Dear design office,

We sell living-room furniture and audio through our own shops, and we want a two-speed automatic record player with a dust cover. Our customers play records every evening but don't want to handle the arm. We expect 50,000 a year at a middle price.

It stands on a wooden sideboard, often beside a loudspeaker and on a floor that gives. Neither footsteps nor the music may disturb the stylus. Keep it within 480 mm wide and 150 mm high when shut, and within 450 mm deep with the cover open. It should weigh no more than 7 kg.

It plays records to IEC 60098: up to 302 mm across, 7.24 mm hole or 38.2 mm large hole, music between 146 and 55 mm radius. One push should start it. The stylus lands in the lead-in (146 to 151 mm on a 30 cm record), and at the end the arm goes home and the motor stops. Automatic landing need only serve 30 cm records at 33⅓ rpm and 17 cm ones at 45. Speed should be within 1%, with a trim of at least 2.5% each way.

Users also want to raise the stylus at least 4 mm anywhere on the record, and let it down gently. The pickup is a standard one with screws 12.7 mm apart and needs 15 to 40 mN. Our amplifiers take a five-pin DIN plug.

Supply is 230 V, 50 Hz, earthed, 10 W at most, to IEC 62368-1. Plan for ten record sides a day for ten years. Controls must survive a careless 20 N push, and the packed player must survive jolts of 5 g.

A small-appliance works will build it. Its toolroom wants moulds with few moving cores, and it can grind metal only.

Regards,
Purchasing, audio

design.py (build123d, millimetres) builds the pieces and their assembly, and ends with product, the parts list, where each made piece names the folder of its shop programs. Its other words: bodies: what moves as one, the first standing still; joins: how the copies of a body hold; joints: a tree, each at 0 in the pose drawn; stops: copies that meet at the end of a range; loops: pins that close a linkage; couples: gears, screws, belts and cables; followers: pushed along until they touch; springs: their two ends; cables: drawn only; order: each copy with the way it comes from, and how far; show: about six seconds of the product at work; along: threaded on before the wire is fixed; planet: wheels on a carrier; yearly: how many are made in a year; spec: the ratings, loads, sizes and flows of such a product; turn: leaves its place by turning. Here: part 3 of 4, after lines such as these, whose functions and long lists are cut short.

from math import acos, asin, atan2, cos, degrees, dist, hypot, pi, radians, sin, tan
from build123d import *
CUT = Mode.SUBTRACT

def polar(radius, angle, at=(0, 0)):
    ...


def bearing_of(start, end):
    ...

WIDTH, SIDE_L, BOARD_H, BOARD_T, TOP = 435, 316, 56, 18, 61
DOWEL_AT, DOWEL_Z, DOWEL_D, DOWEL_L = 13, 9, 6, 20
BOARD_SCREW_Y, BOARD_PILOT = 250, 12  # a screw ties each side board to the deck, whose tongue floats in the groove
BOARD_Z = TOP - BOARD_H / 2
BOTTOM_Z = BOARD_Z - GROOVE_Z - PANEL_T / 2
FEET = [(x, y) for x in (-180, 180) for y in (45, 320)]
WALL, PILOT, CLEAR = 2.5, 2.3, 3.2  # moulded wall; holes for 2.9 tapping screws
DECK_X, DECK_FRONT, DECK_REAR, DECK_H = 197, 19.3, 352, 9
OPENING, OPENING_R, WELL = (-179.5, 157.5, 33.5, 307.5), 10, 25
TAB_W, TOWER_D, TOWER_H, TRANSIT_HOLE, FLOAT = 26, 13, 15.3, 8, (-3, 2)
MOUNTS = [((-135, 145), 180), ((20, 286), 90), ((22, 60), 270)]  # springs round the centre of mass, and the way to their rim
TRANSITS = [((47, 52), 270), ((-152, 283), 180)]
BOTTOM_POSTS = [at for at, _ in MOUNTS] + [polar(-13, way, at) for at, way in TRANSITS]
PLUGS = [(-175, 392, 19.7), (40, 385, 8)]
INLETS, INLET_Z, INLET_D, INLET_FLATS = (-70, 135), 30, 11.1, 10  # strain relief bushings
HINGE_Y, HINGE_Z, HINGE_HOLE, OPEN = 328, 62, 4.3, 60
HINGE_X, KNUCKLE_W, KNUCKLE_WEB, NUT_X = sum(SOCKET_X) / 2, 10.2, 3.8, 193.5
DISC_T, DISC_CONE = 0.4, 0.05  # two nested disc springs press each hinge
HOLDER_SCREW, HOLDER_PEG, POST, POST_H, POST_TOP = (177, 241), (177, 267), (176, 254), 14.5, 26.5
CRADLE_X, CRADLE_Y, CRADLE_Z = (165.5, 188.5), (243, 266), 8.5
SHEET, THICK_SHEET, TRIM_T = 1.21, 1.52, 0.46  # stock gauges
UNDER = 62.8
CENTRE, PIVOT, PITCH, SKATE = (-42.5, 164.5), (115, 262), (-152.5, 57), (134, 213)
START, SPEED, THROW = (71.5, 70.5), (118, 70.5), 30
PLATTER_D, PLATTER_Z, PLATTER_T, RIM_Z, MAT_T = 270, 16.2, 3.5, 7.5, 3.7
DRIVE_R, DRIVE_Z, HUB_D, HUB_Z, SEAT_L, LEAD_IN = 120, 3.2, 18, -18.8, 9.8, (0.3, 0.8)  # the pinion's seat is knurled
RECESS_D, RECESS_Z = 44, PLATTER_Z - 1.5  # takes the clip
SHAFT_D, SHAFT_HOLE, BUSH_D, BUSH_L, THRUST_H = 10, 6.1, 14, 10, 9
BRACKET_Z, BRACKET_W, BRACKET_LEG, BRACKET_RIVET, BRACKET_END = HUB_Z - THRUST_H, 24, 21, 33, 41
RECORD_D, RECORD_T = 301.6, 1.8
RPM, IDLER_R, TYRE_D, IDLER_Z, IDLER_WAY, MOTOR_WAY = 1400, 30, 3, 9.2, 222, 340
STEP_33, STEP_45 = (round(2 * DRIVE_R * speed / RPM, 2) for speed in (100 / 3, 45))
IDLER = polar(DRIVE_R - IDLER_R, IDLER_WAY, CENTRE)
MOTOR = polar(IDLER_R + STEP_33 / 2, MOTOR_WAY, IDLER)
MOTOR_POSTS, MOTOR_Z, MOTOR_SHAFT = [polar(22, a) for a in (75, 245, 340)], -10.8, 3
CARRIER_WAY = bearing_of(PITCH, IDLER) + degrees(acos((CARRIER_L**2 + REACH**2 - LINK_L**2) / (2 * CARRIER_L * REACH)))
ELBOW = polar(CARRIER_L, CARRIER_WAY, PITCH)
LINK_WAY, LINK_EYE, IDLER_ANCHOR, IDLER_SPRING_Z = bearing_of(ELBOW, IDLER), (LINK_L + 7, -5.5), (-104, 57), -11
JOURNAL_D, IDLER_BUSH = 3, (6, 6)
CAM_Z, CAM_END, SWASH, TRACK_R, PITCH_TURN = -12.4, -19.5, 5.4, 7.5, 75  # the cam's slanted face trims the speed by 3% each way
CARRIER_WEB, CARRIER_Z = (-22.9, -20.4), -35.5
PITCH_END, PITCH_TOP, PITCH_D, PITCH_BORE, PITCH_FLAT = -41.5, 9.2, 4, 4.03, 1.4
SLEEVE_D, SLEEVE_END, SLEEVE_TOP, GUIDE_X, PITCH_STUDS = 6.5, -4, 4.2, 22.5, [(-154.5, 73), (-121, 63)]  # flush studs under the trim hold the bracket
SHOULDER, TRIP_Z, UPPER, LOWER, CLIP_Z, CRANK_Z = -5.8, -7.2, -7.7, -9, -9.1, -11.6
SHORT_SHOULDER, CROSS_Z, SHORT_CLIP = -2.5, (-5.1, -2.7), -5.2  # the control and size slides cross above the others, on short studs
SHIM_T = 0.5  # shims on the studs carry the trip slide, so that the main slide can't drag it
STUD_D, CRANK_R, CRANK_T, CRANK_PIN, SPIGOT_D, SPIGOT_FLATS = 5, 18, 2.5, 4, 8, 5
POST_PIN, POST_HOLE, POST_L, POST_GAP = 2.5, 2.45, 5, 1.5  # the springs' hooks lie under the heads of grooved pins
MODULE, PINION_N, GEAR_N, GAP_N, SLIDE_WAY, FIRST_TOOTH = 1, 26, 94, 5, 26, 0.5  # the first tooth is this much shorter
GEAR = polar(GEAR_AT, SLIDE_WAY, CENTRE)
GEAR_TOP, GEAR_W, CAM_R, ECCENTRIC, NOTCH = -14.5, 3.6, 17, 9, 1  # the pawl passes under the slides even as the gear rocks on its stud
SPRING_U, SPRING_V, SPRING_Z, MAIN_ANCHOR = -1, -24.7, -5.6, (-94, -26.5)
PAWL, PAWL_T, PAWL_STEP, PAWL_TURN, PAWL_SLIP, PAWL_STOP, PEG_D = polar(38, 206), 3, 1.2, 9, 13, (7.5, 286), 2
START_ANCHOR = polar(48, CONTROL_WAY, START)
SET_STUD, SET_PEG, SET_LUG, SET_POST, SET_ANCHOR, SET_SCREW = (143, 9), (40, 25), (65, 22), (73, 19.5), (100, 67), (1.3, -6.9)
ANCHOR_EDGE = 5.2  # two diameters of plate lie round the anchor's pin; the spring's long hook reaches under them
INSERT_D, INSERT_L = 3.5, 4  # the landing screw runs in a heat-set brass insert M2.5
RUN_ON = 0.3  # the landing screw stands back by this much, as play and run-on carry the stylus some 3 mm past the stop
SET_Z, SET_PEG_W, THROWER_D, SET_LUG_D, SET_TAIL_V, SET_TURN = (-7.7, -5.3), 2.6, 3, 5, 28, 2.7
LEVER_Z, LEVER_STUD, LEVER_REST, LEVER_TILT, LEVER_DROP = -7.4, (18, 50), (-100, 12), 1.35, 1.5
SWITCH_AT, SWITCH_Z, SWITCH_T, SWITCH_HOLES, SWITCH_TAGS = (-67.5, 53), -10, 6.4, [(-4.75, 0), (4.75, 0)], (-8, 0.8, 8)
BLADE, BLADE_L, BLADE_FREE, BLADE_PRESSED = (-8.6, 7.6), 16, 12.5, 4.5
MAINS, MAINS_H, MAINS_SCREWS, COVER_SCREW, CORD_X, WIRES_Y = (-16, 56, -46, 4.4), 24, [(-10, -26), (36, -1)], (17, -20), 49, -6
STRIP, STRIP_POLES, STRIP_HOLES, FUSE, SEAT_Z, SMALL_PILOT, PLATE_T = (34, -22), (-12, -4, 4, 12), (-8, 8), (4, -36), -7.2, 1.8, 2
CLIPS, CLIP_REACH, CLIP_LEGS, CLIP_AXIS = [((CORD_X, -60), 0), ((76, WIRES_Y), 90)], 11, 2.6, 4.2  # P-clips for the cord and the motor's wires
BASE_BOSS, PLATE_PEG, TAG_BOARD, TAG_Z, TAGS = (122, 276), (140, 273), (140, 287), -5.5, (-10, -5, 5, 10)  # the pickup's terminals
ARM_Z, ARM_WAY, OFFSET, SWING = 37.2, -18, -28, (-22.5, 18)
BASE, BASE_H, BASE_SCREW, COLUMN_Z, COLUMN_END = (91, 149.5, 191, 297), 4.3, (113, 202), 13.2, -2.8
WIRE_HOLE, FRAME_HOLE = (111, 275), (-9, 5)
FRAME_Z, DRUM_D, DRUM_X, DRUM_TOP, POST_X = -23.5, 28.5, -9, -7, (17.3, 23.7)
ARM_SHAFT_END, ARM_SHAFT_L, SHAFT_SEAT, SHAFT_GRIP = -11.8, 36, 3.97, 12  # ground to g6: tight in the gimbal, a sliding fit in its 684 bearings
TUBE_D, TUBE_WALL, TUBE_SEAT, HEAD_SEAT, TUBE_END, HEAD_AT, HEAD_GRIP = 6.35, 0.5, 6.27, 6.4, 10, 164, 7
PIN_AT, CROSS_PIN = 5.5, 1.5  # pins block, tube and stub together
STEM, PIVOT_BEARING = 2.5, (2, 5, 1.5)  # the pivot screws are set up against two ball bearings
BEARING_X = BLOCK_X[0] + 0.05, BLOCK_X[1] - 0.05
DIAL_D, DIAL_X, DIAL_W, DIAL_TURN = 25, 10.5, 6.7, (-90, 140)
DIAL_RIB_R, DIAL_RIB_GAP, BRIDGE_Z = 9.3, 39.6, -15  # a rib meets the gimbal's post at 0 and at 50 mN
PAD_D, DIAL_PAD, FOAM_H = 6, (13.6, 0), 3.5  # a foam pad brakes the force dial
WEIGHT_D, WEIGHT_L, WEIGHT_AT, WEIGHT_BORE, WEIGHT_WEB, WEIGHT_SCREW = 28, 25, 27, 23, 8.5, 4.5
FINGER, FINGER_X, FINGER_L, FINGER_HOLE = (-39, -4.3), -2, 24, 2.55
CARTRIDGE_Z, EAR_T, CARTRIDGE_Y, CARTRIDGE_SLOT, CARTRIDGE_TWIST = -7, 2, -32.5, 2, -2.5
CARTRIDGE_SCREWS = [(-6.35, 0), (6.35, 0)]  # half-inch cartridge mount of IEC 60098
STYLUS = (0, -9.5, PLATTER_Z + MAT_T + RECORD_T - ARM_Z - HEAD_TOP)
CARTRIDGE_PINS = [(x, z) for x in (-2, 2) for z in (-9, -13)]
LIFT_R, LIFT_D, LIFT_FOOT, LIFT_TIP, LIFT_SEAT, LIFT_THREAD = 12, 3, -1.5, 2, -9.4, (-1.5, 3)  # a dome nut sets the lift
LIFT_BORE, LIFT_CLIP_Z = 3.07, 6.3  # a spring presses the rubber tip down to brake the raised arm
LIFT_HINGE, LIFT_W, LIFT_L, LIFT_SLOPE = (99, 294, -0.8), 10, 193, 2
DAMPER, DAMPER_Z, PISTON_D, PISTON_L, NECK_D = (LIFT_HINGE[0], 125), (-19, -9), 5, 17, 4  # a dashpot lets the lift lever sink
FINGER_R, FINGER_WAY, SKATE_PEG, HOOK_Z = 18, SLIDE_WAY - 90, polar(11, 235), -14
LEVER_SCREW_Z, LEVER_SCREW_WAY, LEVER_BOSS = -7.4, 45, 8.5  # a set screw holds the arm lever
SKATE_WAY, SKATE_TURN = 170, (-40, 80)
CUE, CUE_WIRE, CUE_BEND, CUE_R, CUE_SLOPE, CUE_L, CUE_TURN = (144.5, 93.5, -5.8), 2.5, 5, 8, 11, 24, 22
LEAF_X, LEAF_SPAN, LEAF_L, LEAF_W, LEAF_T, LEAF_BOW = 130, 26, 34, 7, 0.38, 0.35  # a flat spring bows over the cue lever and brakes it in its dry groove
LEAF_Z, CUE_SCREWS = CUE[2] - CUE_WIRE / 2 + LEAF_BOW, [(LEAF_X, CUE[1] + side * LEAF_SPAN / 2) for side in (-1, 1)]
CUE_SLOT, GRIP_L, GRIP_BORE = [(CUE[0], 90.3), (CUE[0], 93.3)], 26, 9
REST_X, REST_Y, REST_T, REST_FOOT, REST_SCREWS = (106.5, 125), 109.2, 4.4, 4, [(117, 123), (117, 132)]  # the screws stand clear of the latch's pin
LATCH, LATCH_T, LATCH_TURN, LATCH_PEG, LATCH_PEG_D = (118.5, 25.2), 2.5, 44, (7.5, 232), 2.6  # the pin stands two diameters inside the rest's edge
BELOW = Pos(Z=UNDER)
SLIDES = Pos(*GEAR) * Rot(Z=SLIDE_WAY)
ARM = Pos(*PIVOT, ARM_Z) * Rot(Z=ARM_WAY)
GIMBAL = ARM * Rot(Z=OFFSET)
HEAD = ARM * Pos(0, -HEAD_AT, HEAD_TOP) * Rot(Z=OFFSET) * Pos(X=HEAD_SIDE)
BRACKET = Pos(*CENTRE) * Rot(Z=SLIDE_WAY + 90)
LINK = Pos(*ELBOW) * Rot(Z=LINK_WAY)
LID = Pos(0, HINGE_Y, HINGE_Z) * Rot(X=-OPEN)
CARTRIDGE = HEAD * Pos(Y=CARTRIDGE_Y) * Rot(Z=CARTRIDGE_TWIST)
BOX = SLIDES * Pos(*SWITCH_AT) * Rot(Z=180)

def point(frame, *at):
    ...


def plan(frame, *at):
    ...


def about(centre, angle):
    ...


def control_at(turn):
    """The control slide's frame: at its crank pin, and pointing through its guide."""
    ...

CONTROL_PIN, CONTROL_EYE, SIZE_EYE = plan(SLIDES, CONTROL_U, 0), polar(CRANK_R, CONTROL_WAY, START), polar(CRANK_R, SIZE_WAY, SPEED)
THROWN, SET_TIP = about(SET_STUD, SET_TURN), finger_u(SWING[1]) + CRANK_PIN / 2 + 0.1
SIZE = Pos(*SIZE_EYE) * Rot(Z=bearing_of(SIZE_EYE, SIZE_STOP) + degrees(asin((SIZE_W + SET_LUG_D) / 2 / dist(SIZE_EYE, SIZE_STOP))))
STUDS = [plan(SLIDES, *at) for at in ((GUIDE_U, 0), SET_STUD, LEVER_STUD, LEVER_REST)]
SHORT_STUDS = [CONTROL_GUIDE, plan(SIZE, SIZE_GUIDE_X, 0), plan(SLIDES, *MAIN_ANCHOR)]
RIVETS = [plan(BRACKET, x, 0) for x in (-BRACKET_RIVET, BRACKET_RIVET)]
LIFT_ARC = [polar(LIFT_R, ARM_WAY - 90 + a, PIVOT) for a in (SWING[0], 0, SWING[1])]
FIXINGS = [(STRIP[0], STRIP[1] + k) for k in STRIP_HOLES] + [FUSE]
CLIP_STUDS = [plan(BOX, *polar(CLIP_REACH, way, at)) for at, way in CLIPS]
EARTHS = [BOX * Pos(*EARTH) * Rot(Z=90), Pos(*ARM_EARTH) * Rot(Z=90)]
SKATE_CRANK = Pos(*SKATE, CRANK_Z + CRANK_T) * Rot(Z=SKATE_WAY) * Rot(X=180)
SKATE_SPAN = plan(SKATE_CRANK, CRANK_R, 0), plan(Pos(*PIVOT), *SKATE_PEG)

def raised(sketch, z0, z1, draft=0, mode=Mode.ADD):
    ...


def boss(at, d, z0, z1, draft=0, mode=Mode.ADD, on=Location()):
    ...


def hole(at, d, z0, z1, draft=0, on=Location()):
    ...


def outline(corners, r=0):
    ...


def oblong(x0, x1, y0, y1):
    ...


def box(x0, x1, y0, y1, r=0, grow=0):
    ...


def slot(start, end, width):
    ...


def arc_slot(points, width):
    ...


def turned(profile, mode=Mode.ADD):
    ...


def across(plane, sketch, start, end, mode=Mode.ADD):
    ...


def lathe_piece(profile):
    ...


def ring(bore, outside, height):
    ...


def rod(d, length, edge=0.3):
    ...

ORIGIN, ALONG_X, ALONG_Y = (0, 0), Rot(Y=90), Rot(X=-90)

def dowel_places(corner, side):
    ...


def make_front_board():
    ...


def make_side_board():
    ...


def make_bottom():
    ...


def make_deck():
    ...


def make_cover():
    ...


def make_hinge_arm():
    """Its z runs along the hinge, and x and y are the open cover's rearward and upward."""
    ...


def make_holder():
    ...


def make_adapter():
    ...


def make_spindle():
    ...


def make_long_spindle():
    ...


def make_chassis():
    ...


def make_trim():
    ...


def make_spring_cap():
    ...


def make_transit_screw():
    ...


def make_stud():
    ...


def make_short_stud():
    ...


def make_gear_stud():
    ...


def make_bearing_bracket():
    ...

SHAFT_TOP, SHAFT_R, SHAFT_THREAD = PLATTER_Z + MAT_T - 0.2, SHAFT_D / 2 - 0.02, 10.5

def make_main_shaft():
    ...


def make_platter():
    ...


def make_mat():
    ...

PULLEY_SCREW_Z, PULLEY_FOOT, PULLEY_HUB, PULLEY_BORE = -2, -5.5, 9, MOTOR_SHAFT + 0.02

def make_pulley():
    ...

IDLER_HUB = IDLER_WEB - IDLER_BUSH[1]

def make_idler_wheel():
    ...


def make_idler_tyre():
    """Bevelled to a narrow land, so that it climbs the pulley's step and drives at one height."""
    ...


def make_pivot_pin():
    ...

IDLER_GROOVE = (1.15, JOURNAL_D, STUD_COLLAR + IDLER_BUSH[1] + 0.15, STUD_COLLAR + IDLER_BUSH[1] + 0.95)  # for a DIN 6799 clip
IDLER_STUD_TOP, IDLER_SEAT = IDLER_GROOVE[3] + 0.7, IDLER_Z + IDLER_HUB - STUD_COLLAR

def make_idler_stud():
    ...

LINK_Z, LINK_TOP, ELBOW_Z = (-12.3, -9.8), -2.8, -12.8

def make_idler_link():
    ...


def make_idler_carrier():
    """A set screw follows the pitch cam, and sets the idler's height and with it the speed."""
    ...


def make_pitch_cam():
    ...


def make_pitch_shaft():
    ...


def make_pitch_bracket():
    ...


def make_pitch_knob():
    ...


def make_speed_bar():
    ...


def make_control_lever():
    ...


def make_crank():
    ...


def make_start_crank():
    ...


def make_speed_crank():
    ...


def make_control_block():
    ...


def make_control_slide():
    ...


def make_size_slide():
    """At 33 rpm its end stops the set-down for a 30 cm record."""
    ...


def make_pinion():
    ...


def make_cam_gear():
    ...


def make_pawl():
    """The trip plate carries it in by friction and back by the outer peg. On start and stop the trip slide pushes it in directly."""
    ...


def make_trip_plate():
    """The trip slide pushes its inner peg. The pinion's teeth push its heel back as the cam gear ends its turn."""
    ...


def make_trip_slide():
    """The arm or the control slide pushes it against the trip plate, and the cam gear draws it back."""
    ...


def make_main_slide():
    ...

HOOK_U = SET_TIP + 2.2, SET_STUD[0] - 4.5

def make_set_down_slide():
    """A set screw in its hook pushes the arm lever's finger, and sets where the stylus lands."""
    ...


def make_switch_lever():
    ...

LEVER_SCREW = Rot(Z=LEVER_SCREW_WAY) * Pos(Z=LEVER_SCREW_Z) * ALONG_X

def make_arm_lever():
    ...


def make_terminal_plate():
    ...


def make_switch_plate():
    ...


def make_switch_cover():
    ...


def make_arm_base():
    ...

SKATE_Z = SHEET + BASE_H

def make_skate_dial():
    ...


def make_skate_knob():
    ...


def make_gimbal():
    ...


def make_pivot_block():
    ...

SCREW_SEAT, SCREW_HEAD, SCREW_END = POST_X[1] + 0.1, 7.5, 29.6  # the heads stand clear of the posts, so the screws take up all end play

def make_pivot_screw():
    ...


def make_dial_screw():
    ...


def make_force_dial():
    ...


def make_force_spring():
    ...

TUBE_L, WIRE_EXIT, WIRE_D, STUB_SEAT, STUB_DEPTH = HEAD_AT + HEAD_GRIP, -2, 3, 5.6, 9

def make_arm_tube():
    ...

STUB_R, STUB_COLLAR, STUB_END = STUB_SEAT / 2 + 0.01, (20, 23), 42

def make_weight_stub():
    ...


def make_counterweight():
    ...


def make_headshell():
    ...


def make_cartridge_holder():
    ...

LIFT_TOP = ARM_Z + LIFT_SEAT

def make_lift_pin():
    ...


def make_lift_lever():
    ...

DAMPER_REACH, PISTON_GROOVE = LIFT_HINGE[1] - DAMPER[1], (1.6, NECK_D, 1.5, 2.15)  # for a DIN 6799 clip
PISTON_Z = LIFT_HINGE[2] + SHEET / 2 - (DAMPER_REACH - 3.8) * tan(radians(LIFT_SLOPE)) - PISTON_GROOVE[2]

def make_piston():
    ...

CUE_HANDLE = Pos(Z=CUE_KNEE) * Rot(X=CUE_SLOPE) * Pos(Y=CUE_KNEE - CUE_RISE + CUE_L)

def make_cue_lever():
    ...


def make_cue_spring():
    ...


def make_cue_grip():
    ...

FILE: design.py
def make_arm_rest():
    (x0, x1), seat = REST_X, ARM_Z - TUBE_D / 2
    with BuildPart() as piece:
        raised(box(x0, x1, REST_Y, REST_Y + REST_T), SHEET, seat + 5, 0.6)
        across(Plane.XZ, outline([(x0, seat + 1.8), (x0 + 2.5, seat + 1.8), (x0 + 4, seat), (x1 - 5, seat), (x1 - 4.5, seat + 5), (x0, seat + 5)]), -REST_Y - REST_T, -REST_Y, CUT)
        raised(box(x0 + 4, x1 - 2, REST_Y + 2, REST_SCREWS[1][1] + 4.5, 2), SHEET, SHEET + REST_FOOT, 0.6)  # foot
        hole(REST_SCREWS, CLEAR + 0.1, SHEET + REST_FOOT, SHEET, 0.6)
        hole((LATCH[0], -LATCH[1]), 3, REST_Y + 1.2, REST_Y + REST_T, on=ALONG_Y)
        track = arc_slot([polar(LATCH_PEG[0], LATCH_PEG[1] + k * LATCH_TURN, LATCH) for k in (0, 0.5, 1)], LATCH_PEG_D + 0.2)
        across(Plane.XZ, track, -REST_Y - REST_T, 1.8 - REST_Y - REST_T, CUT)  # ends the latch's travel
    return piece.part


def make_latch():
    with BuildPart() as piece:
        raised(outline([(6.8, -2), (17, 11.5), (2.5, 21), (1.3, 19.1), (12, 12.1), (2.5, 3)], 0.5), 0, LATCH_T)
        raised(slot(ORIGIN, polar(*LATCH_PEG), 4), 0, LATCH_T)
        raised(slot(ORIGIN, (4, 0), 7), 0, LATCH_T)
        boss(polar(*LATCH_PEG), LATCH_PEG_D, LATCH_T, LATCH_T + 1.2)
        hole(ORIGIN, 3.2, 0, LATCH_T)
    return piece.part


# Bought parts
def make_screw(d, length, head, height, slotted=False):
    with BuildPart() as piece:
        turned([(0, -length), (0.3 * d, -length), (d / 2, 0.4 * d - length), (d / 2, 0), (head / 2, 0), (head / 2, height / 2), (0.3 * head, height), (0, height)])
        reach = head if slotted else d / 2
        for way in [0] if slotted else [0, 90]:
            raised(Rot(Z=way) * box(-reach, reach, -d / 8, d / 8), height / 2, height, mode=CUT)
    return piece.part


def make_set_screw(d, length):
    with BuildPart() as piece:
        turned([(0, -length), (0.38 * d, -length), (d / 2, 0.12 * d - length), (d / 2, 0), (0, 0)])
        raised(outline([polar(0.29 * d, 60 * k) for k in range(6)]), 0, -0.6 * d, mode=CUT)
    return piece.part


def make_weight_screw():
    with BuildPart() as piece:
        boss(ORIGIN, 3, 0.75, 8)
        chamfer(piece.edges().filter_by(GeomType.CIRCLE), 0.3)
        hole(ORIGIN, 1.5, 0.75, 1.55)
        raised(outline([polar(0.75 / cos(pi / 6), 60 * k) for k in range(6)]), 8, 6.2, mode=CUT)
    return piece.part


def make_weight_screw_tip():
    with BuildPart() as piece:
        boss(ORIGIN, 1.5, 0, 1.55)
        chamfer(piece.edges().sort_by(Axis.Z)[0], 0.12)
    return piece.part


def make_wave_washer(bore, outside, height):
    rims = [Edge.make_spline([(*polar(d / 2, way), (height - 0.15) * cos(radians(1.5 * way)) ** 2) for way in range(0, 360, 10)], periodic=True) for d in (bore, outside)]
    with BuildPart() as piece:
        extrude(Face.make_surface_from_curves(*rims), 0.15, dir=(0, 0, 1))
    return piece.part


def make_nut(d, flats, height):
    with BuildPart() as piece:
        raised(outline([polar(flats / 2 / cos(pi / 6), 60 * k) for k in range(6)]), 0, height)
        hole(ORIGIN, d, 0, height)
    return piece.part


def make_dome_nut():
    with BuildPart() as piece:
        add(make_nut(3, 5.5, 2.4))
        boss(ORIGIN, 5.2, 2.4, 6)
        fillet(piece.edges().group_by(Axis.Z)[-1], 2.4)
        hole(ORIGIN, 3, 0, 3.6)
    return piece.part


def make_p_clip():
    with BuildPart() as piece:
        boss((0, -CLIP_AXIS), 2 * CLIP_AXIS, -5, 5, on=ALONG_Y)
        raised(box(0, CLIP_REACH + 5, -5, 5), 0, CLIP_LEGS)
        hole((0, -CLIP_AXIS), 6, -5, 5, on=ALONG_Y)
        hole((CLIP_REACH, 0), 4.4, 0, CLIP_LEGS)
    return piece.part


def make_fuse_holder():
    with BuildPart() as piece:
        raised(box(-5, 5, -12, 12, 1), 0, 13)
        raised(box(-1.4, 1.4, -15, 15), 3, 3.5)  # solder tags
        hole(ORIGIN, 2.7, 0, 13)
        hole(ORIGIN, 5, 6.4, 13)
    return piece.part


def make_clip(groove, outside, thickness):
    with BuildPart() as piece:
        add(ring(groove, outside, thickness))
        raised(outline([(0, 0.4 * groove), (outside, 0.7 * groove), (outside, -0.7 * groove), (0, -0.4 * groove)]), 0, thickness, mode=CUT)
    return piece.part


def make_rivet(grip):
    return lathe_piece([(0, 2.4), (2, 1.8), (3.5, 0), (2, 0), (2, -grip), (3.5, -grip), (2, -grip - 1.8), (0, -grip - 2.4)])


def make_motor():
    with BuildPart() as piece:
        boss(ORIGIN, 54, MOTOR_Z, MOTOR_Z - 30)
        fillet(piece.edges().filter_by(GeomType.CIRCLE), 1.5)
        boss(MOTOR_POSTS, 7, MOTOR_Z, -1.8)
        boss(MOTOR_POSTS, 4, -1.8, SHEET + 2.55)
        boss(MOTOR_POSTS, 5, -1.8, SHEET + 1.8)
        boss(MOTOR_POSTS, 5, SHEET + 2.55, SHEET + 3.5)
        raised(box(-8, 8, 25, 31), MOTOR_Z - 10, MOTOR_Z - 20)  # terminals
        hole(ORIGIN, MOTOR_SHAFT + 0.06, MOTOR_Z, MOTOR_Z - 28)
        hole(ORIGIN, 25, MOTOR_Z - 5.9, MOTOR_Z - 22.1)
    return piece.part


def make_rotor():
    with BuildPart() as piece:
        boss(ORIGIN, MOTOR_SHAFT, MOTOR_Z - 27, IDLER_Z)
        boss(ORIGIN, 24.4, MOTOR_Z - 6, MOTOR_Z - 22)
    return piece.part


def make_switch():
    with BuildPart() as piece:
        raised(box(-9.9, 9.9, -2.9, 7.3), 0, SWITCH_T)
        hole(SWITCH_HOLES, 2.35, 0, SWITCH_T)
        hole(BLADE, 1.3, 1.3, SWITCH_T - 1.3)
        for x in SWITCH_TAGS:
            raised(box(x - 0.25, x + 0.25, -9.3, -2.9), 1.6, 4.8)
    return piece.part


def make_switch_blade():
    with BuildPart() as piece:
        boss(BLADE, 1.2, 1.4, SWITCH_T - 1.4)
        raised(Pos(*BLADE) * Rot(Z=BLADE_FREE) * box(0, BLADE_L, -0.15, 0.15), 1.4, SWITCH_T - 1.4)
    return piece.part


def make_capacitor():
    with BuildPart() as piece:
        raised(box(-9, 9, -22, -11), 0.7, SWITCH_T - 0.7)
        boss([(side * 7.45, -SWITCH_T / 2) for side in (-1, 1)], 0.6, -11, -5, on=ALONG_Y)
    return piece.part

def make_tag_board():
    with BuildPart() as piece:
        raised(box(-4, 4, -12.5, 12.5), 0, 1.6)
        for y in TAGS:
            raised(box(-6, 6, y - 1, y + 1), 1.6, 2)
        hole(ORIGIN, 2.4, 0, 1.6)
    return piece.part


def make_grooved_pin(d, length):
    return lathe_piece([(0, -length), (0.4 * d, -length), (d / 2, 0.3 * d - length), (d / 2, 0), (0.87 * d, 0), (0.53 * d, 0.47 * d), (0, 0.6 * d)])


def make_terminal_strip():
    with BuildPart() as piece:
        raised(box(-2.5, 2.5, -14.5, 14.5), 0, 2.5)
        for y in STRIP_POLES:
            raised(box(-8.25, 8.25, y - 3.5, y + 3.5), 0, 6.4)
            boss([(-4.2, y), (4.2, y)], 6.1, 0, 13)
            hole([(-4.2, y), (4.2, y)], 4.5, 11.5, 13)
            hole((-3.4, y), 2.8, -9, 9, on=ALONG_X)
        hole([(0, y) for y in STRIP_HOLES], 2.7, 0, 13)
    return piece.part


def make_solder_tag():
    with BuildPart() as piece:
        raised(slot(ORIGIN, (10.5, 0), 3), 0, 0.3)
        boss(ORIGIN, 5.5, 0, 0.3)
        hole(ORIGIN, 3.2, 0, 0.3)
        hole((10.5, 0), 1.4, 0, 0.3)
    return piece.part


def make_bushing():
    with BuildPart() as piece:
        turned([(3, -9), (4.6, -9), (6, -2.5), (5.45, -2.5), (5.45, 0), (7, 0), (7, 6), (3, 6)])
        for side in (-1, 1):
            raised(box(-7, 7, side * 4.9, side * 7), 0, -9, mode=CUT)
    return piece.part


def make_plug():
    with BuildPart() as piece:
        turned([(0, 0), (18.4, 0), (18.4, 17.5), (19.7, 17.5), (19.7, 21), (8, 38), (5, 62), (0, 62)])
        boss([(-9.5, 0), (9.5, 0)], 4.8, 0, -19)
    return piece.part


def make_signal_plug():
    return lathe_piece([(0, 3), (5.5, 3), (5.5, 0), (6, 0), (6, 9), (8, 9), (8, 32), (4, 48), (0, 48)])


def make_cartridge():
    z, (_, y, tip) = CARTRIDGE_Z, STYLUS
    with BuildPart() as piece:
        raised(box(-3.7, 3.7, -4.5, 10.5), z, z - 11)
        raised(box(-5.5, 5.5, -11.5, -3.5), z, tip + 2)
        raised(slot(*CARTRIDGE_SCREWS, 4.6), z, z - EAR_T)
        hole(CARTRIDGE_SCREWS, 2.6, z, z - EAR_T)
        boss([(x, -high) for x, high in CARTRIDGE_PINS], 1.2, 10.5, 14.5, on=ALONG_Y)
        boss((0, y), 1.2, tip + 2, tip, 14)
    return piece.part


# Coil springs: wire, outside diameter, active coils, free length and ends
COILS = {"Suspension spring": (1.2, 16.2, 4, 30.5, "closed"), "Pitch spring": (0.7, 9.4, 8, 24.5, "closed"), "Lift spring": (0.3, 3.9, 6, 8, "closed"),
         "Idler spring": (0.45, 4.5, 40, 25.5, "hooks"), "Main spring": (0.6, 5.5, 60, 44, "hooks"), "Light spring": (0.2, 3.3, 80, 22, "hooks"),
         "Set-down spring": (0.4, 4, 58, 30, "hooks"), "Start spring": (0.4, 4, 22, 16, "hooks")}


def span(start, end, z, first, last):
    """The ends of a spring that is hooked round two pegs."""
    way = bearing_of(start, end)
    return (*polar(first / 2, way, start), z), (*polar(-last / 2, way, end), z)


SPANS = {  # each copy's two bodies and ends
    **{f"Suspension spring-{k + 1}": ("plinth", "chassis", (*at, TOP - WELL + WALL - UNDER), (*at, -2)) for k, (at, _) in enumerate(MOUNTS)},
    "Pitch spring-1": ("pitch", "carrier", (*PITCH, PITCH_END + 1), (*PITCH, CARRIER_WEB[0])),
    "Lift spring-1": ("lift pin", "swing", (*LIFT_ARC[1], LIFT_CLIP_Z + 0.6), (*LIFT_ARC[1], ARM_Z + FRAME_Z)),
    "Idler spring-1": ("chassis", "link", *span(IDLER_ANCHOR, plan(LINK, *LINK_EYE), IDLER_SPRING_Z, 6, 4.6)),
    "Main spring-1": ("chassis", "main slide", *span(SHORT_STUDS[2], plan(SLIDES, SPRING_U, SPRING_V - 1.5 * SHEET), SPRING_Z, STUD_D, 7)),
    "Light spring-1": ("skate", "swing", *span(*SKATE_SPAN, HOOK_Z, 6, 6)),
    "Start spring-1": ("chassis", "start", *span(START_ANCHOR, CONTROL_EYE, HOOK_Z, 6, 6)),
    "Set-down spring-1": ("chassis", "set-down", *span(plan(SLIDES, *SET_ANCHOR), plan(SLIDES, *SET_POST), SET_Z[1] + 2.1, 2 * ANCHOR_EDGE + 0.3, 5.6))}


def coil(name):
    d, outside = COILS[name][:2]
    return ring(outside - 2 * d, outside, dist(*SPANS[name + "-1"][2:]))


def make_suspension_spring():
    return coil("Suspension spring")


def make_pitch_spring():
    return coil("Pitch spring")


def make_idler_spring():
    return coil("Idler spring")


def make_main_spring():
    return coil("Main spring")


def make_light_spring():
    return coil("Light spring")


def make_lift_spring():
    return coil("Lift spring")


def make_set_down_spring():
    return coil("Set-down spring")


def make_start_spring():
    return coil("Start spring")


def coil_places(name):
    return [BELOW * Plane(start, z_dir=Vector(end) - Vector(start)).location for copy, (*_, start, end) in SPANS.items() if copy.startswith(name)]


if __name__ == "__main__":
    DOWN, FLIP = Rot(X=180), Rot(Y=180)
    FRONT = Pos(-WIDTH / 2, 0, BOARD_Z)
    side, hinge, lever, stud, short_stud, cap = make_side_board(), make_hinge_arm(), make_control_lever(), make_stud(), make_short_stud(), make_spring_cap()
    short, middle, screw, long = (make_screw(2.9, length, 5.5, 2.4) for length in (6.5, 8, 9.5, 13))
    clip, small_clip, washer, wave, transit = make_clip(4, 9, 0.7), make_clip(2.3, 6, 0.6), ring(3.2, 9, 0.8), make_wave_washer(8.2, 14, 0.6), make_transit_screw()
    disc = lathe_piece([(2.1, DISC_CONE), (4, 0), (4, DISC_T), (2.1, DISC_T + DISC_CONE)])
    HINGES = [Pos(0, HINGE_Y, HINGE_Z) * Rot(Y=s * 90) for s in (-1, 1)]
    CHEEK = HINGE_X + KNUCKLE_WEB / 2
    POSTS = [BELOW * Pos(*MOTOR) * Pos(*at) for at in MOTOR_POSTS]
    SEATS = [BELOW * Pos(*PIVOT, z) for z in (COLUMN_Z - 4, COLUMN_END)]
    WEIGHT_LOCK = BELOW * ARM * Pos(0, WEIGHT_AT + WEIGHT_SCREW, -3) * DOWN
    TILTS = [BELOW * GIMBAL * ALONG_X * Pos(Z=x) for x in (BEARING_X[0], BEARING_X[1] - PIVOT_BEARING[2])]
    SPRING_POSTS = [Pos(*IDLER_ANCHOR, IDLER_SPRING_Z - POST_GAP / 2) * DOWN, *[Pos(*at, HOOK_Z - POST_GAP / 2) * DOWN for at in SKATE_SPAN],
                    SLIDES * Pos(*SET_ANCHOR, -POST_L) * DOWN, SLIDES * Pos(*SET_POST, SET_Z[0] + POST_L + 0.1),
                    *[Pos(*at, HOOK_Z - POST_GAP / 2) * DOWN for at in (CONTROL_EYE, START_ANCHOR)]]
    LATCH_AT = BELOW * Pos(LATCH[0], REST_Y + REST_T - 0.2 + LATCH_T, LATCH[1])
    assembly = Compound(children=[
        FRONT * make_front_board(),  # Front board-1
        FRONT * Rot(Z=90) * DOWN * side,  # Side board-1
        FRONT * Pos(X=WIDTH) * Rot(Z=90) * side,  # Side board-2
        *[FRONT * at * Pos(Z=-DOWEL_L / 2) * rod(DOWEL_D, DOWEL_L, 0.5) for at in dowel_places(0, -1) + dowel_places(WIDTH, 1)],  # Dowel
        Pos(Z=TOP) * make_deck(),  # Deck-1
        Pos(Z=BOTTOM_Z) * make_bottom(),  # Bottom-1
        *[Pos(*at, BOTTOM_Z) * lathe_piece([(0, 0), (10, 0), (8.4, -10), (0, -10)]) for at in FEET],  # Foot
        *[Pos(*at, BOTTOM_Z) * DOWN * long for at in BOTTOM_POSTS],  # Bottom screw
        *[Pos(s * (WIDTH / 2 - BOARD_T - 2.85), BOARD_SCREW_Y, BOARD_Z) * Rot(Y=-s * 90) * long for s in (-1, 1)],  # Board screw
        LID * make_cover(),  # Cover-1
        *[Pos(s * HINGE_X, HINGE_Y, HINGE_Z) * Rot(Z=90) * Rot(X=90) * hinge for s in (-1, 1)],  # Hinge arm
        *[at * Pos(Z=CHEEK + k * DISC_T) * disc for k in (0, 1) for at in HINGES],  # Hinge washer
        *[at * Pos(Z=CHEEK + 2 * DISC_T + DISC_CONE) * make_screw(4, 20, 8, 3.1) for at in HINGES],  # Hinge screw
        *[at * Pos(Z=NUT_X) * DOWN * make_nut(4, 7, 5) for at in HINGES],  # Hinge nut
        Pos(Z=TOP) * make_holder(),  # Holder-1
        Pos(*POST, TOP + POST_H) * make_adapter(),  # Adapter-1
        Pos(CRADLE_X[0], 202, TOP + CRADLE_Z - 0.05) * ALONG_Y * Rot(Z=180) * make_long_spindle(),  # Long spindle-1
        *[Pos(x, DECK_REAR - 0.2, INLET_Z) * ALONG_Y * make_bushing() for x in INLETS],  # Cord bushing
        Pos(*PLUGS[0]) * ALONG_X * make_plug(),  # Mains plug-1
        Pos(*PLUGS[1]) * ALONG_X * make_signal_plug(),  # Signal plug-1
        BELOW * make_chassis(),  # Chassis-1
        BELOW * Pos(Z=SHEET) * make_trim(),  # Trim-1
        *[BELOW * Pos(*at) * cap for at, _ in MOUNTS],  # Spring cap
        *[at * make_suspension_spring() for at in coil_places("Suspension")],  # Suspension spring
        *[BELOW * Pos(*at) * DOWN * lathe_piece([(2, -0.9), (2.7, -0.9), (2.7, 0), (3.95, 0), (3.95, 2), (2, 2)]) for at in (TRANSITS[0][0], TRANSITS[1][0], BASE_SCREW)],  # Clinch nut
        *[BELOW * Pos(*at, SHEET) * transit for at, _ in TRANSITS],  # Transit screw
        *[Pos(*at, TOP - WELL - FLOAT[1]) * DOWN * ring(4.3, 12, 1) for at, _ in TRANSITS],  # Transit washer
        *[Pos(*at, TOP - WELL - FLOAT[1] - 1) * DOWN * make_nut(4, 7, 5) for at, _ in TRANSITS],  # Transit nut
        *[BELOW * Pos(*at) * stud for at in STUDS],  # Stud
        *[BELOW * Pos(*at) * short_stud for at in SHORT_STUDS],  # Short stud
        BELOW * Pos(*GEAR) * make_gear_stud(),  # Gear stud-1
        BELOW * BRACKET * make_bearing_bracket(),  # Bearing bracket-1
        *[BELOW * Pos(*at, SHEET) * make_rivet(SHEET + THICK_SHEET) for at in RIVETS],  # Rivet
        BELOW * Pos(*CENTRE) * make_main_shaft(),  # Main shaft-1
        BELOW * Pos(*CENTRE, BRACKET_Z - THICK_SHEET) * DOWN * make_nut(6, 10, 7),  # Shaft nut-1
        BELOW * Pos(*CENTRE, BRACKET_Z) * lathe_piece([(5, 0), (12, 0), (12, 3.2), (10.8, 3.2), (10.8, 5.8), (6.2, 5.8), (6.2, 3.2), (5, 3.2)]),  # Thrust bearing-1
        BELOW * Pos(*CENTRE, HUB_Z - 3.2) * ring(11, 24, 3.2),  # Thrust race-1
        BELOW * Pos(*CENTRE) * make_platter(),  # Platter-1
        *[BELOW * Pos(*CENTRE, z) * ring(SHAFT_D, BUSH_D, BUSH_L) for z in (HUB_Z, RECESS_Z - BUSH_L)],  # Platter bush
        BELOW * Pos(*CENTRE) * Rot(Z=SLIDE_WAY) * make_pinion(),  # Pinion-1
        BELOW * Pos(*CENTRE, RECESS_Z + 0.6) * make_clip(9, 18.5, 1.1),  # Platter clip-1
        BELOW * Pos(*CENTRE, PLATTER_Z) * make_mat(),  # Mat-1
        BELOW * Pos(*CENTRE, SHAFT_TOP) * make_spindle(),  # Spindle-1
        BELOW * Pos(*CENTRE, PLATTER_Z + MAT_T) * ring(7.24, RECORD_D, RECORD_T),  # Record-1
        BELOW * Pos(*MOTOR) * make_motor(),  # Motor-1
        BELOW * Pos(*MOTOR) * make_rotor(),  # Motor rotor-1
        *[at * lathe_piece([(2.5, -1.8), (6, -1.8), (6, 0), (4, 0), (4, SHEET), (6, SHEET), (6, SHEET + 1.8), (2.5, SHEET + 1.8)]) for at in POSTS],  # Grommet
        BELOW * Pos(*MOTOR) * make_pulley(),  # Pulley-1
        BELOW * Pos(*MOTOR, PULLEY_SCREW_Z) * ALONG_X * Pos(Z=MOTOR_SHAFT / 2 + 3) * make_set_screw(2.5, 3),  # Pulley screw-1
        BELOW * Pos(*IDLER, IDLER_Z) * make_idler_wheel(),  # Idler wheel-1
        BELOW * Pos(*IDLER, IDLER_Z) * make_idler_tyre(),  # Idler tyre-1
        BELOW * Pos(*IDLER, IDLER_Z + IDLER_HUB) * ring(JOURNAL_D, *IDLER_BUSH),  # Idler bush-1
        BELOW * Pos(*IDLER, IDLER_SEAT) * make_idler_stud(),  # Idler stud-1
        BELOW * Pos(*IDLER, IDLER_SEAT + IDLER_GROOVE[2]) * small_clip,  # Idler clip-1
        BELOW * Pos(*ELBOW, ELBOW_Z - 0.1) * make_pivot_pin(),  # Pivot pin-1
        BELOW * LINK * make_idler_link(),  # Idler link-1
        BELOW * Pos(*PITCH) * Rot(Z=CARRIER_WAY) * make_idler_carrier(),  # Idler carrier-1
        BELOW * Pos(*polar(TRACK_R, CARRIER_WAY, PITCH), CAM_Z - 8.11) * DOWN * make_set_screw(3, 8),  # Height screw-1
        BELOW * Pos(*PITCH) * Rot(Z=CARRIER_WAY) * make_pitch_cam(),  # Pitch cam-1
        BELOW * Pos(*PITCH, PITCH_END) * ring(4.3, 12, 1),  # Pitch washer-1
        BELOW * Pos(*PITCH) * Rot(Z=CARRIER_WAY) * make_pitch_shaft(),  # Pitch shaft-1
        BELOW * make_pitch_bracket(),  # Pitch bracket-1
        BELOW * Pos(*PITCH) * make_pitch_knob(),  # Pitch knob-1
        coil_places("Pitch")[0] * make_pitch_spring(),  # Pitch spring-1
        coil_places("Idler")[0] * make_idler_spring(),  # Idler spring-1
        BELOW * Pos(*PITCH, LOWER) * make_speed_bar(),  # Speed bar-1
        BELOW * make_control_block(),  # Control block-1
        *[BELOW * Pos(*at) * Rot(Z=-90) * lever for at in (START, SPEED)],  # Control lever
        BELOW * Pos(*START, CRANK_Z) * Rot(Z=-90) * make_start_crank(),  # Start crank-1
        BELOW * Pos(*SPEED, CRANK_Z) * Rot(Z=-90) * make_speed_crank(),  # Speed crank-1
        coil_places("Start")[0] * make_start_spring(),  # Start spring-1
        BELOW * SKATE_CRANK * make_crank(),  # Crank-1
        *[BELOW * Pos(*at, CRANK_Z + CRANK_T) * wave for at in (SPEED, SKATE)],  # Wave washer
        *[BELOW * Pos(*at, CRANK_Z - 0.8) * washer for at in (START, SPEED, SKATE)],  # Washer

        BELOW * Pos(LEAF_X, CUE[1], LEAF_Z - LEAF_T) * make_cue_spring(),  # Cue spring-1
        *[BELOW * Pos(*at, CRANK_Z - 0.8) * DOWN * screw for at in (START, SPEED, SKATE)],  # Crank screw
        BELOW * Pos(*BASE_BOSS, -PLATE_T) * DOWN * screw,  # Plate screw-1
        *[BELOW * BOX * Pos(*at, SHEET) * middle for at in MAINS_SCREWS],  # Box screw
        *[BELOW * Pos(*at, SHEET) * DOWN * rod(3, 8, 0.2) for at in PITCH_STUDS],  # Bracket stud
        *[BELOW * Pos(*at, -PLATE_T) * DOWN * make_nut(3, 5.5, 4) for at in PITCH_STUDS],  # Bracket nut
        *[BELOW * Pos(*at, SHEET + REST_FOOT) * long for at in REST_SCREWS],  # Rest screw
        Pos(*HOLDER_SCREW, TOP + 3) * screw,  # Holder screw-1
        *[BELOW * Pos(*at, LEAF_Z - LEAF_T) * DOWN * short for at in CUE_SCREWS],  # Cue screw
        BELOW * control_at(0) * make_control_slide(),  # Control slide-1
        BELOW * SIZE * make_size_slide(),  # Size slide-1
        BELOW * SLIDES * make_set_down_slide(),  # Set-down slide-1
        BELOW * SLIDES * Pos(HOOK_U[0], *SET_SCREW) * Rot(Y=-90) * lathe_piece(oblong(1.25, INSERT_D / 2, -INSERT_L, 0)),  # Landing insert-1
        BELOW * SLIDES * Pos(SET_TIP + RUN_ON + 6, *SET_SCREW) * ALONG_X * make_set_screw(2.5, 6),  # Landing screw-1
        coil_places("Set-down")[0] * make_set_down_spring(),  # Set-down spring-1
        *[BELOW * at * make_grooved_pin(POST_PIN, POST_L) for at in SPRING_POSTS],  # Spring post
        BELOW * SLIDES * about(LEVER_STUD, LEVER_TILT) * Pos(Z=LEVER_Z) * make_switch_lever(),  # Switch lever-1
        *[BELOW * Pos(*at, LEVER_Z - 1.2) * ring(5.3, 15, 1.2) for at in STUDS[2:]],  # Lever washer
        *[BELOW * Pos(*at, z) * ring(5.05, 10, SHIM_T) for at, z in ((GEAR, LOWER + SHEET), (STUDS[0], LOWER + SHEET), (STUDS[2], CLIP_Z), (STUDS[3], CLIP_Z))],  # Shim
        BELOW * SLIDES * Pos(Z=TRIP_Z) * make_trip_slide(),  # Trip slide-1
        BELOW * SLIDES * Pos(Z=LOWER) * make_main_slide(),  # Main slide-1
        coil_places("Main")[0] * make_main_spring(),  # Main spring-1
        BELOW * SLIDES * make_cam_gear(),  # Cam gear-1
        BELOW * SLIDES * Pos(*PAWL, GEAR_TOP) * make_pawl(),  # Pawl-1
        BELOW * SLIDES * Pos(*PAWL, GEAR_TOP) * make_trip_plate(),  # Trip plate-1
        *[at * make_grooved_pin(3, 6) for at in (BELOW * SLIDES * Pos(*PAWL, GEAR_TOP + PAWL_STEP + PAWL_T - 1.8), LATCH_AT * Pos(Y=0.7) * ALONG_Y)],  # Grooved pin
        LATCH_AT * ALONG_Y * make_wave_washer(3.2, 5.2, 0.7),  # Latch washer-1
        *[BELOW * Pos(*at, z - 0.7) * clip for places, z in ((STUDS, CLIP_Z), (SHORT_STUDS[:2], SHORT_CLIP), ([GEAR], HUB_Z - 0.1)) for at in places],  # Stud clip
        *[at * Pos(Z=SHEET + 1.8) * clip for at in POSTS],  # Motor clip
        BELOW * BOX * make_switch_plate(),  # Switch plate-1
        BELOW * BOX * make_switch_cover(),  # Switch cover-1
        BELOW * BOX * Pos(*COVER_SCREW, -MAINS_H) * DOWN * screw,  # Cover screw-1
        BELOW * BOX * Pos(Z=SWITCH_Z) * make_switch(),  # Switch-1
        BELOW * BOX * Pos(Z=SWITCH_Z) * make_switch_blade(),  # Switch blade-1
        BELOW * BOX * Pos(Z=SWITCH_Z) * make_capacitor(),  # Capacitor-1
        BELOW * BOX * Pos(*STRIP, SEAT_Z) * FLIP * make_terminal_strip(),  # Terminal strip-1
        BELOW * BOX * Pos(*FUSE, SEAT_Z) * Rot(Z=90) * FLIP * make_fuse_holder(),  # Fuse holder-1
        *[BELOW * BOX * Pos(*at, SEAT_Z - 6.4) * DOWN * make_screw(2.2, 13, 4.2, 1.8) for at in FIXINGS],  # Fixing screw
        BELOW * make_terminal_plate(),  # Terminal plate-1
        BELOW * Pos(*TAG_BOARD, TAG_Z) * FLIP * make_tag_board(),  # Tag board-1
        BELOW * Pos(*TAG_BOARD, TAG_Z - 1.6) * DOWN * make_screw(2.2, 6.5, 4.2, 1.8),  # Tag screw-1
        *[BELOW * Pos(*at, SHEET) * DOWN * rod(4, 10) for at in CLIP_STUDS],  # Clip stud
        *[BELOW * BOX * Pos(*at) * Rot(Z=way) * DOWN * make_p_clip() for at, way in CLIPS],  # Cable clip
        *[BELOW * Pos(*at, -CLIP_LEGS) * DOWN * make_nut(4, 7, 5) for at in CLIP_STUDS],  # Clip nut
        *[BELOW * at * Pos(Z=SHEET) * DOWN * rod(3, 8, 0.2) for at in EARTHS],  # Earth stud
        *[BELOW * at * Pos(Z=-0.3) * make_solder_tag() for at in EARTHS],  # Earth tag
        *[BELOW * at * Pos(Z=-0.3) * DOWN * make_nut(3, 5.5, 4) for at in EARTHS],  # Earth nut
        BELOW * make_arm_base(),  # Arm base-1
        BELOW * Pos(*BASE_SCREW, SKATE_Z) * make_screw(4, 8, 8, 2.4, slotted=True),  # Base screw-1
        BELOW * Pos(*SKATE) * Rot(Z=SKATE_WAY) * make_skate_dial(),  # Skate dial-1
        BELOW * Pos(*SKATE, SKATE_Z + 2.6) * make_skate_knob(),  # Skate knob-1
        coil_places("Light")[0] * make_light_spring(),  # Light spring-1
        *[at * ring(5.9, 9, 4) for at in SEATS],  # Bearing outer ring
        *[at * ring(4, 5.6, 4) for at in SEATS],  # Bearing inner ring
        BELOW * Pos(*PIVOT, ARM_SHAFT_END) * rod(4, ARM_SHAFT_L),  # Arm shaft-1
        BELOW * Pos(*PIVOT) * make_arm_lever(),  # Arm lever-1
        BELOW * Pos(*PIVOT) * LEVER_SCREW * Pos(Z=8) * make_set_screw(3, 6),  # Lever screw-1
        BELOW * GIMBAL * make_gimbal(),  # Gimbal-1
        BELOW * GIMBAL * make_pivot_block(),  # Pivot block-1
        *[at * ring(4.1, *PIVOT_BEARING[1:]) for at in TILTS],  # Pivot outer ring
        *[at * ring(PIVOT_BEARING[0], 3, PIVOT_BEARING[2]) for at in TILTS],  # Pivot inner ring
        BELOW * GIMBAL * Rot(Y=-90) * make_pivot_screw(),  # Pivot screw-1
        BELOW * GIMBAL * Rot(Y=90) * make_dial_screw(),  # Dial screw-1
        BELOW * GIMBAL * ALONG_X * Pos(Z=DIAL_X) * make_force_dial(),  # Force dial-1
        BELOW * GIMBAL * ALONG_X * Pos(Z=DIAL_X + 1) * make_force_spring(),  # Force spring-1
        BELOW * GIMBAL * Pos(*DIAL_PAD, BRIDGE_Z) * rod(PAD_D, FOAM_H, 0.1),  # Dial pad-1
        BELOW * ARM * Pos(0, PIN_AT, -STUB_R) * ring(0.9, CROSS_PIN, 8),  # Cross pin-1
        BELOW * ARM * make_arm_tube(),  # Arm tube-1
        BELOW * ARM * ALONG_Y * make_weight_stub(),  # Weight stub-1
        BELOW * ARM * ALONG_Y * Pos(Z=WEIGHT_AT) * make_counterweight(),  # Counterweight-1
        WEIGHT_LOCK * make_weight_screw(),  # Weight screw-1
        WEIGHT_LOCK * make_weight_screw_tip(),  # Weight screw tip-1
        BELOW * HEAD * make_headshell(),  # Headshell-1
        BELOW * HEAD * Pos(FINGER_X, *FINGER) * ALONG_X * rod(2.5, FINGER_L),  # Finger lift-1
        BELOW * HEAD * make_cartridge_holder(),  # Cartridge holder-1
        BELOW * CARTRIDGE * make_cartridge(),  # Cartridge-1
        *[BELOW * CARTRIDGE * Pos(*at, CARTRIDGE_Z + 2) * make_screw(2.5, 6, 4.5, 1.8, slotted=True) for at in CARTRIDGE_SCREWS],  # Cartridge screw
        *[BELOW * CARTRIDGE * Pos(*at, CARTRIDGE_Z - EAR_T) * DOWN * Rot(Z=90) * make_nut(2.5, 5, 2) for at in CARTRIDGE_SCREWS],  # Cartridge nut
        BELOW * Pos(*LIFT_ARC[1], LIFT_TOP) * make_lift_pin(),  # Lift pin-1
        BELOW * Pos(*LIFT_ARC[1], LIFT_TOP) * make_dome_nut(),  # Lift nut-1
        BELOW * Pos(*LIFT_ARC[1], LIFT_FOOT) * rod(LIFT_D, LIFT_TIP, 0.1),  # Lift tip-1
        BELOW * Pos(*LIFT_ARC[1], LIFT_CLIP_Z) * small_clip,  # Lift clip-1
        coil_places("Lift")[0] * make_lift_spring(),  # Lift spring-1
        BELOW * Pos(*LIFT_HINGE) * Rot(X=LIFT_SLOPE) * make_lift_lever(),  # Lift lever-1
        BELOW * Pos(*DAMPER, PISTON_Z) * make_piston(),  # Piston-1
        BELOW * Pos(*DAMPER, PISTON_Z + PISTON_GROOVE[2]) * make_clip(3.2, 7, 0.6),  # Piston clip-1
        BELOW * Pos(*CUE) * make_cue_lever(),  # Cue lever-1
        BELOW * Pos(*CUE) * CUE_HANDLE * ALONG_Y * Pos(Z=-GRIP_BORE) * make_cue_grip(),  # Cue grip-1
        BELOW * make_arm_rest(),  # Arm rest-1
        LATCH_AT * Rot(X=90) * make_latch(),  # Latch-1
    ])

X, Y, Z = Vector(1, 0, 0), Vector(0, 1, 0), Vector(0, 0, 1)


def made(material, finish, *names, **more):
    return {name: {"folder": name.lower().replace(" ", "_").replace("-", "_"), "material": material, "finish": finish, **more} for name in names}


def bought(what, *names, **more):
    return {name: {"bought": what, **more} for name in names}


def thread(male, d, pitch, start, end):
    return [{"male": male, "d": d, "pitch": pitch, "from": start, "to": end}]


def copies(*names):
    """'Stud 2' stands for two studs, and a bare name for the only copy."""
    counted = [(name[:-2], int(name[-1])) if name[-2:-1] == " " else (name, 1) for name in names]
    return [name if name[-2] == "-" else f"{name}-{k + 1}" for name, count in counted for k in range(count)]


def at(*place, frame=Location()):
    return point(BELOW * frame, *place)


def along(frame, way):
    return tuple(Vector(point(frame, *way)) - frame.position)


def joint(name, on, place, axis=Z, travel=None, kind="hinge", **more):
    return {"name": name, "type": kind, "on": on, "moves": name, "at": place, "axis": tuple(axis), **({"range": travel} if travel else {}), **more}


def put(way, travel, *names, **more):
    return {"put": [n for name in names for n in ([name] if name[0] == "@" else copies(name))], "from": tuple(way), "travel": travel, **more}


def group(name, first, *steps):
    return {"group": name, "steps": [{"put": copies(*first)}, *steps]}


def joined(how, *pairs):
    return [[copy, copies(other)[0], how] for name, other in pairs for copy in copies(name)]


def stop(name, where, *between):
    return {"joint": name, "at": where, "between": copies(*between)}


def follower(name, toward, *between):
    return {"joint": name, "between": copies(*between), "toward": toward}


def pushed(name, *between):
    return {"joint": name, "between": copies(*between), "pushed": True}


def cable(d, colour, *stations):
    return {"d": d, "finish": colour + " plastic", "through": [[body, place, tuple(way)] for body, place, way in stations]}


def under(x, y, z, way):
    return "chassis", at(x, y, z), way


def boxed(x, y, z, way):
    return "chassis", at(x, y, z, frame=BOX), along(BOX, way)


def pole(k, side, way):
    """The mouth of a terminal; way is +1 for a wire that starts there and -1 for one that ends there."""
    return boxed(STRIP[0] + side * 8.25, STRIP[1] + STRIP_POLES[k], SEAT_Z - 3.4, X * side * way)


def switch_tag(k, way):
    return boxed(SWITCH_TAGS[k], -8, SWITCH_Z + 1.6, -Z * way)


def fuse_tag(side, way):
    return boxed(FUSE[0] + 15 * side, FUSE[1], SEAT_Z - 3.25, way)


def pickup_tag(k, side):
    return under(TAG_BOARD[0] + 6 * side, TAG_BOARD[1] + TAGS[k], TAG_Z - 1.8, X)


def earth_eye(k, way):
    return "chassis", at(10.5, 0, -0.3, frame=EARTHS[k]), way


def clipped(k, way, *shift):
    return [boxed(*(Vector(*CLIPS[k][0], -CLIP_AXIS) + Vector(*shift) + way * reach), way) for reach in (-6, 6)]


def cord(k, length, *end):
    x, y, z = PLUGS[k]
    return cable(6, "black", ("plinth", (x + length, y, z), X), *[("plinth", (INLETS[k], DECK_REAR + reach, INLET_Z), -Y) for reach in (6, -10)], *end)


def through_notch(y):
    return boxed(MAINS[1] - 1, WIRES_Y + y, -PLATE_T - 1.5, X)


def arm_wire(colour, start, *end):
    return cable(0.5, colour, *start, ("tilt", at(0, WIRE_EXIT, -TUBE_D / 2, frame=ARM), -Z), ("swing", at(*FRAME_HOLE, DRUM_TOP, frame=GIMBAL), -Z),
                 under(*WIRE_HOLE, SKATE_Z, -Z), under(*WIRE_HOLE, -3, -Z), *end)


def turning(platter, cycles, seconds, **moves):
    return {"move": {"motor": (platter + cycles * GEAR_N / PINION_N) * GEARING, "cycle": cycles, **moves}, "seconds": seconds, "steady": True}


MAINS_END, SIGNAL_END = boxed(CORD_X, MAINS[2] + 4, -PLATE_T - 3.05, Y), under(INLETS[1], 292, -33, -Y)
BLACK, ZINC = "black plastic", "zinc steel"
SLIDE_AXIS, CROSS_AXIS, TILT_AXIS, ARM_AXIS, HANDLE = (Vector(along(frame, way)) for frame, way in ((SLIDES, X), (SLIDES, Y), (GIMBAL, X), (ARM, Y), (CUE_HANDLE, Y)))
GEARING, KNOCK = 2 * DRIVE_R / STEP_33, 381  # motor turns to one of the platter; the platter's angle when the cycle starts

LEVER_THREAD = [point(LEVER_SCREW, 0, 0, reach) for reach in (2, LEVER_BOSS)]

product = {
    "name": "record player",

    "yearly": 50000,
    "pieces": {
        **made("teak", "teak", "Front board", "Side board"),
        **made("plywood", "black paint", "Bottom"),
        **made("PS", "#b5a89c clear", "Cover"),
        **made("ABS", BLACK, "Holder", "Adapter", "Arm base", "Skate knob", "Headshell", "Cue grip", "Arm rest"),
        **made("ABS", "chrome", "Skate dial", "Force dial"),
        **made("ABS V0", BLACK, "Deck", "Switch plate", "Switch cover", "Terminal plate"),
        **made("PA6-GF30", BLACK, "Control lever", "Size slide"),
        **made("acetal (POM)", "white plastic", "Idler link", "Pitch cam", "Pitch bracket", "Crank", "Start crank", "Speed crank", "Control block", "Control slide", "Cam gear", "Pawl", "Trip plate",
               "Set-down slide"),
        **made("acetal (POM)", BLACK, "Pivot block", "Cartridge holder", "Pitch knob", "Latch"),
        **made("PA6", "white plastic", "Pinion"),
        **made("rubber", "black rubber", "Mat", "Spring cap", "Idler tyre"),
        **made("aluminium A380", "aluminium", "Idler wheel"),
        **made("zinc", "zinc", "Platter"),
        **made("zinc", "zinc", "Idler carrier", threads=thread(False, 3, 0.5, (TRACK_R, 0, CARRIER_WEB[0]), (TRACK_R, 0, CAM_Z - 3))),
        **made("zinc", "zinc", "Arm lever", threads=thread(False, 3, 0.5, *LEVER_THREAD)),
        **made("zinc", "black paint", "Hinge arm"),
        **made("zinc", "black paint", "Gimbal", threads=[*thread(False, 4, 0.7, (-POST_X[1], 0, 0), (-POST_X[0], 0, 0)), *thread(False, 4, 0.7, (POST_X[0], 0, 0), (POST_X[1], 0, 0))]),
        **made("steel DC01", "black paint", "Chassis"),
        **made("steel DC01", ZINC, "Bearing bracket", "Speed bar", "Switch lever", "Main slide", "Lift lever"),
        **made("aluminium 5052-H32", "aluminium", "Trim", "Trip slide"),
        **made("aluminium 6063-T6", "aluminium", "Arm tube"),
        **made("cold-heading steel C10C", ZINC, "Stud", "Short stud", "Gear stud", set=True),
        **made("cold-heading steel C10C", "nickel", "Pivot pin", "Pitch shaft", "Transit screw", "Piston"),
        **made("bolt steel 23MnB4", "steel", "Idler stud"),
        **made("bolt steel 23MnB4", "nickel", "Lift pin", threads=thread(True, 3, 0.5, *[(0, 0, z) for z in LIFT_THREAD])),
        **made("steel C45", "steel", "Main shaft"),
        **made("brass C360", "brass", "Pulley"),
        **made("brass C360", "nickel", "Spindle", "Long spindle"),
        **made("steel C45", "nickel", "Pivot screw", "Dial screw", threads=thread(True, 4, 0.7, (0, 0, POST_X[0] + 0.5), (0, 0, SCREW_SEAT))),
        **made("brass C360", "nickel", "Weight stub", threads=thread(True, 6, 1, (0, 0, STUB_COLLAR[1]), (0, 0, STUB_END))),
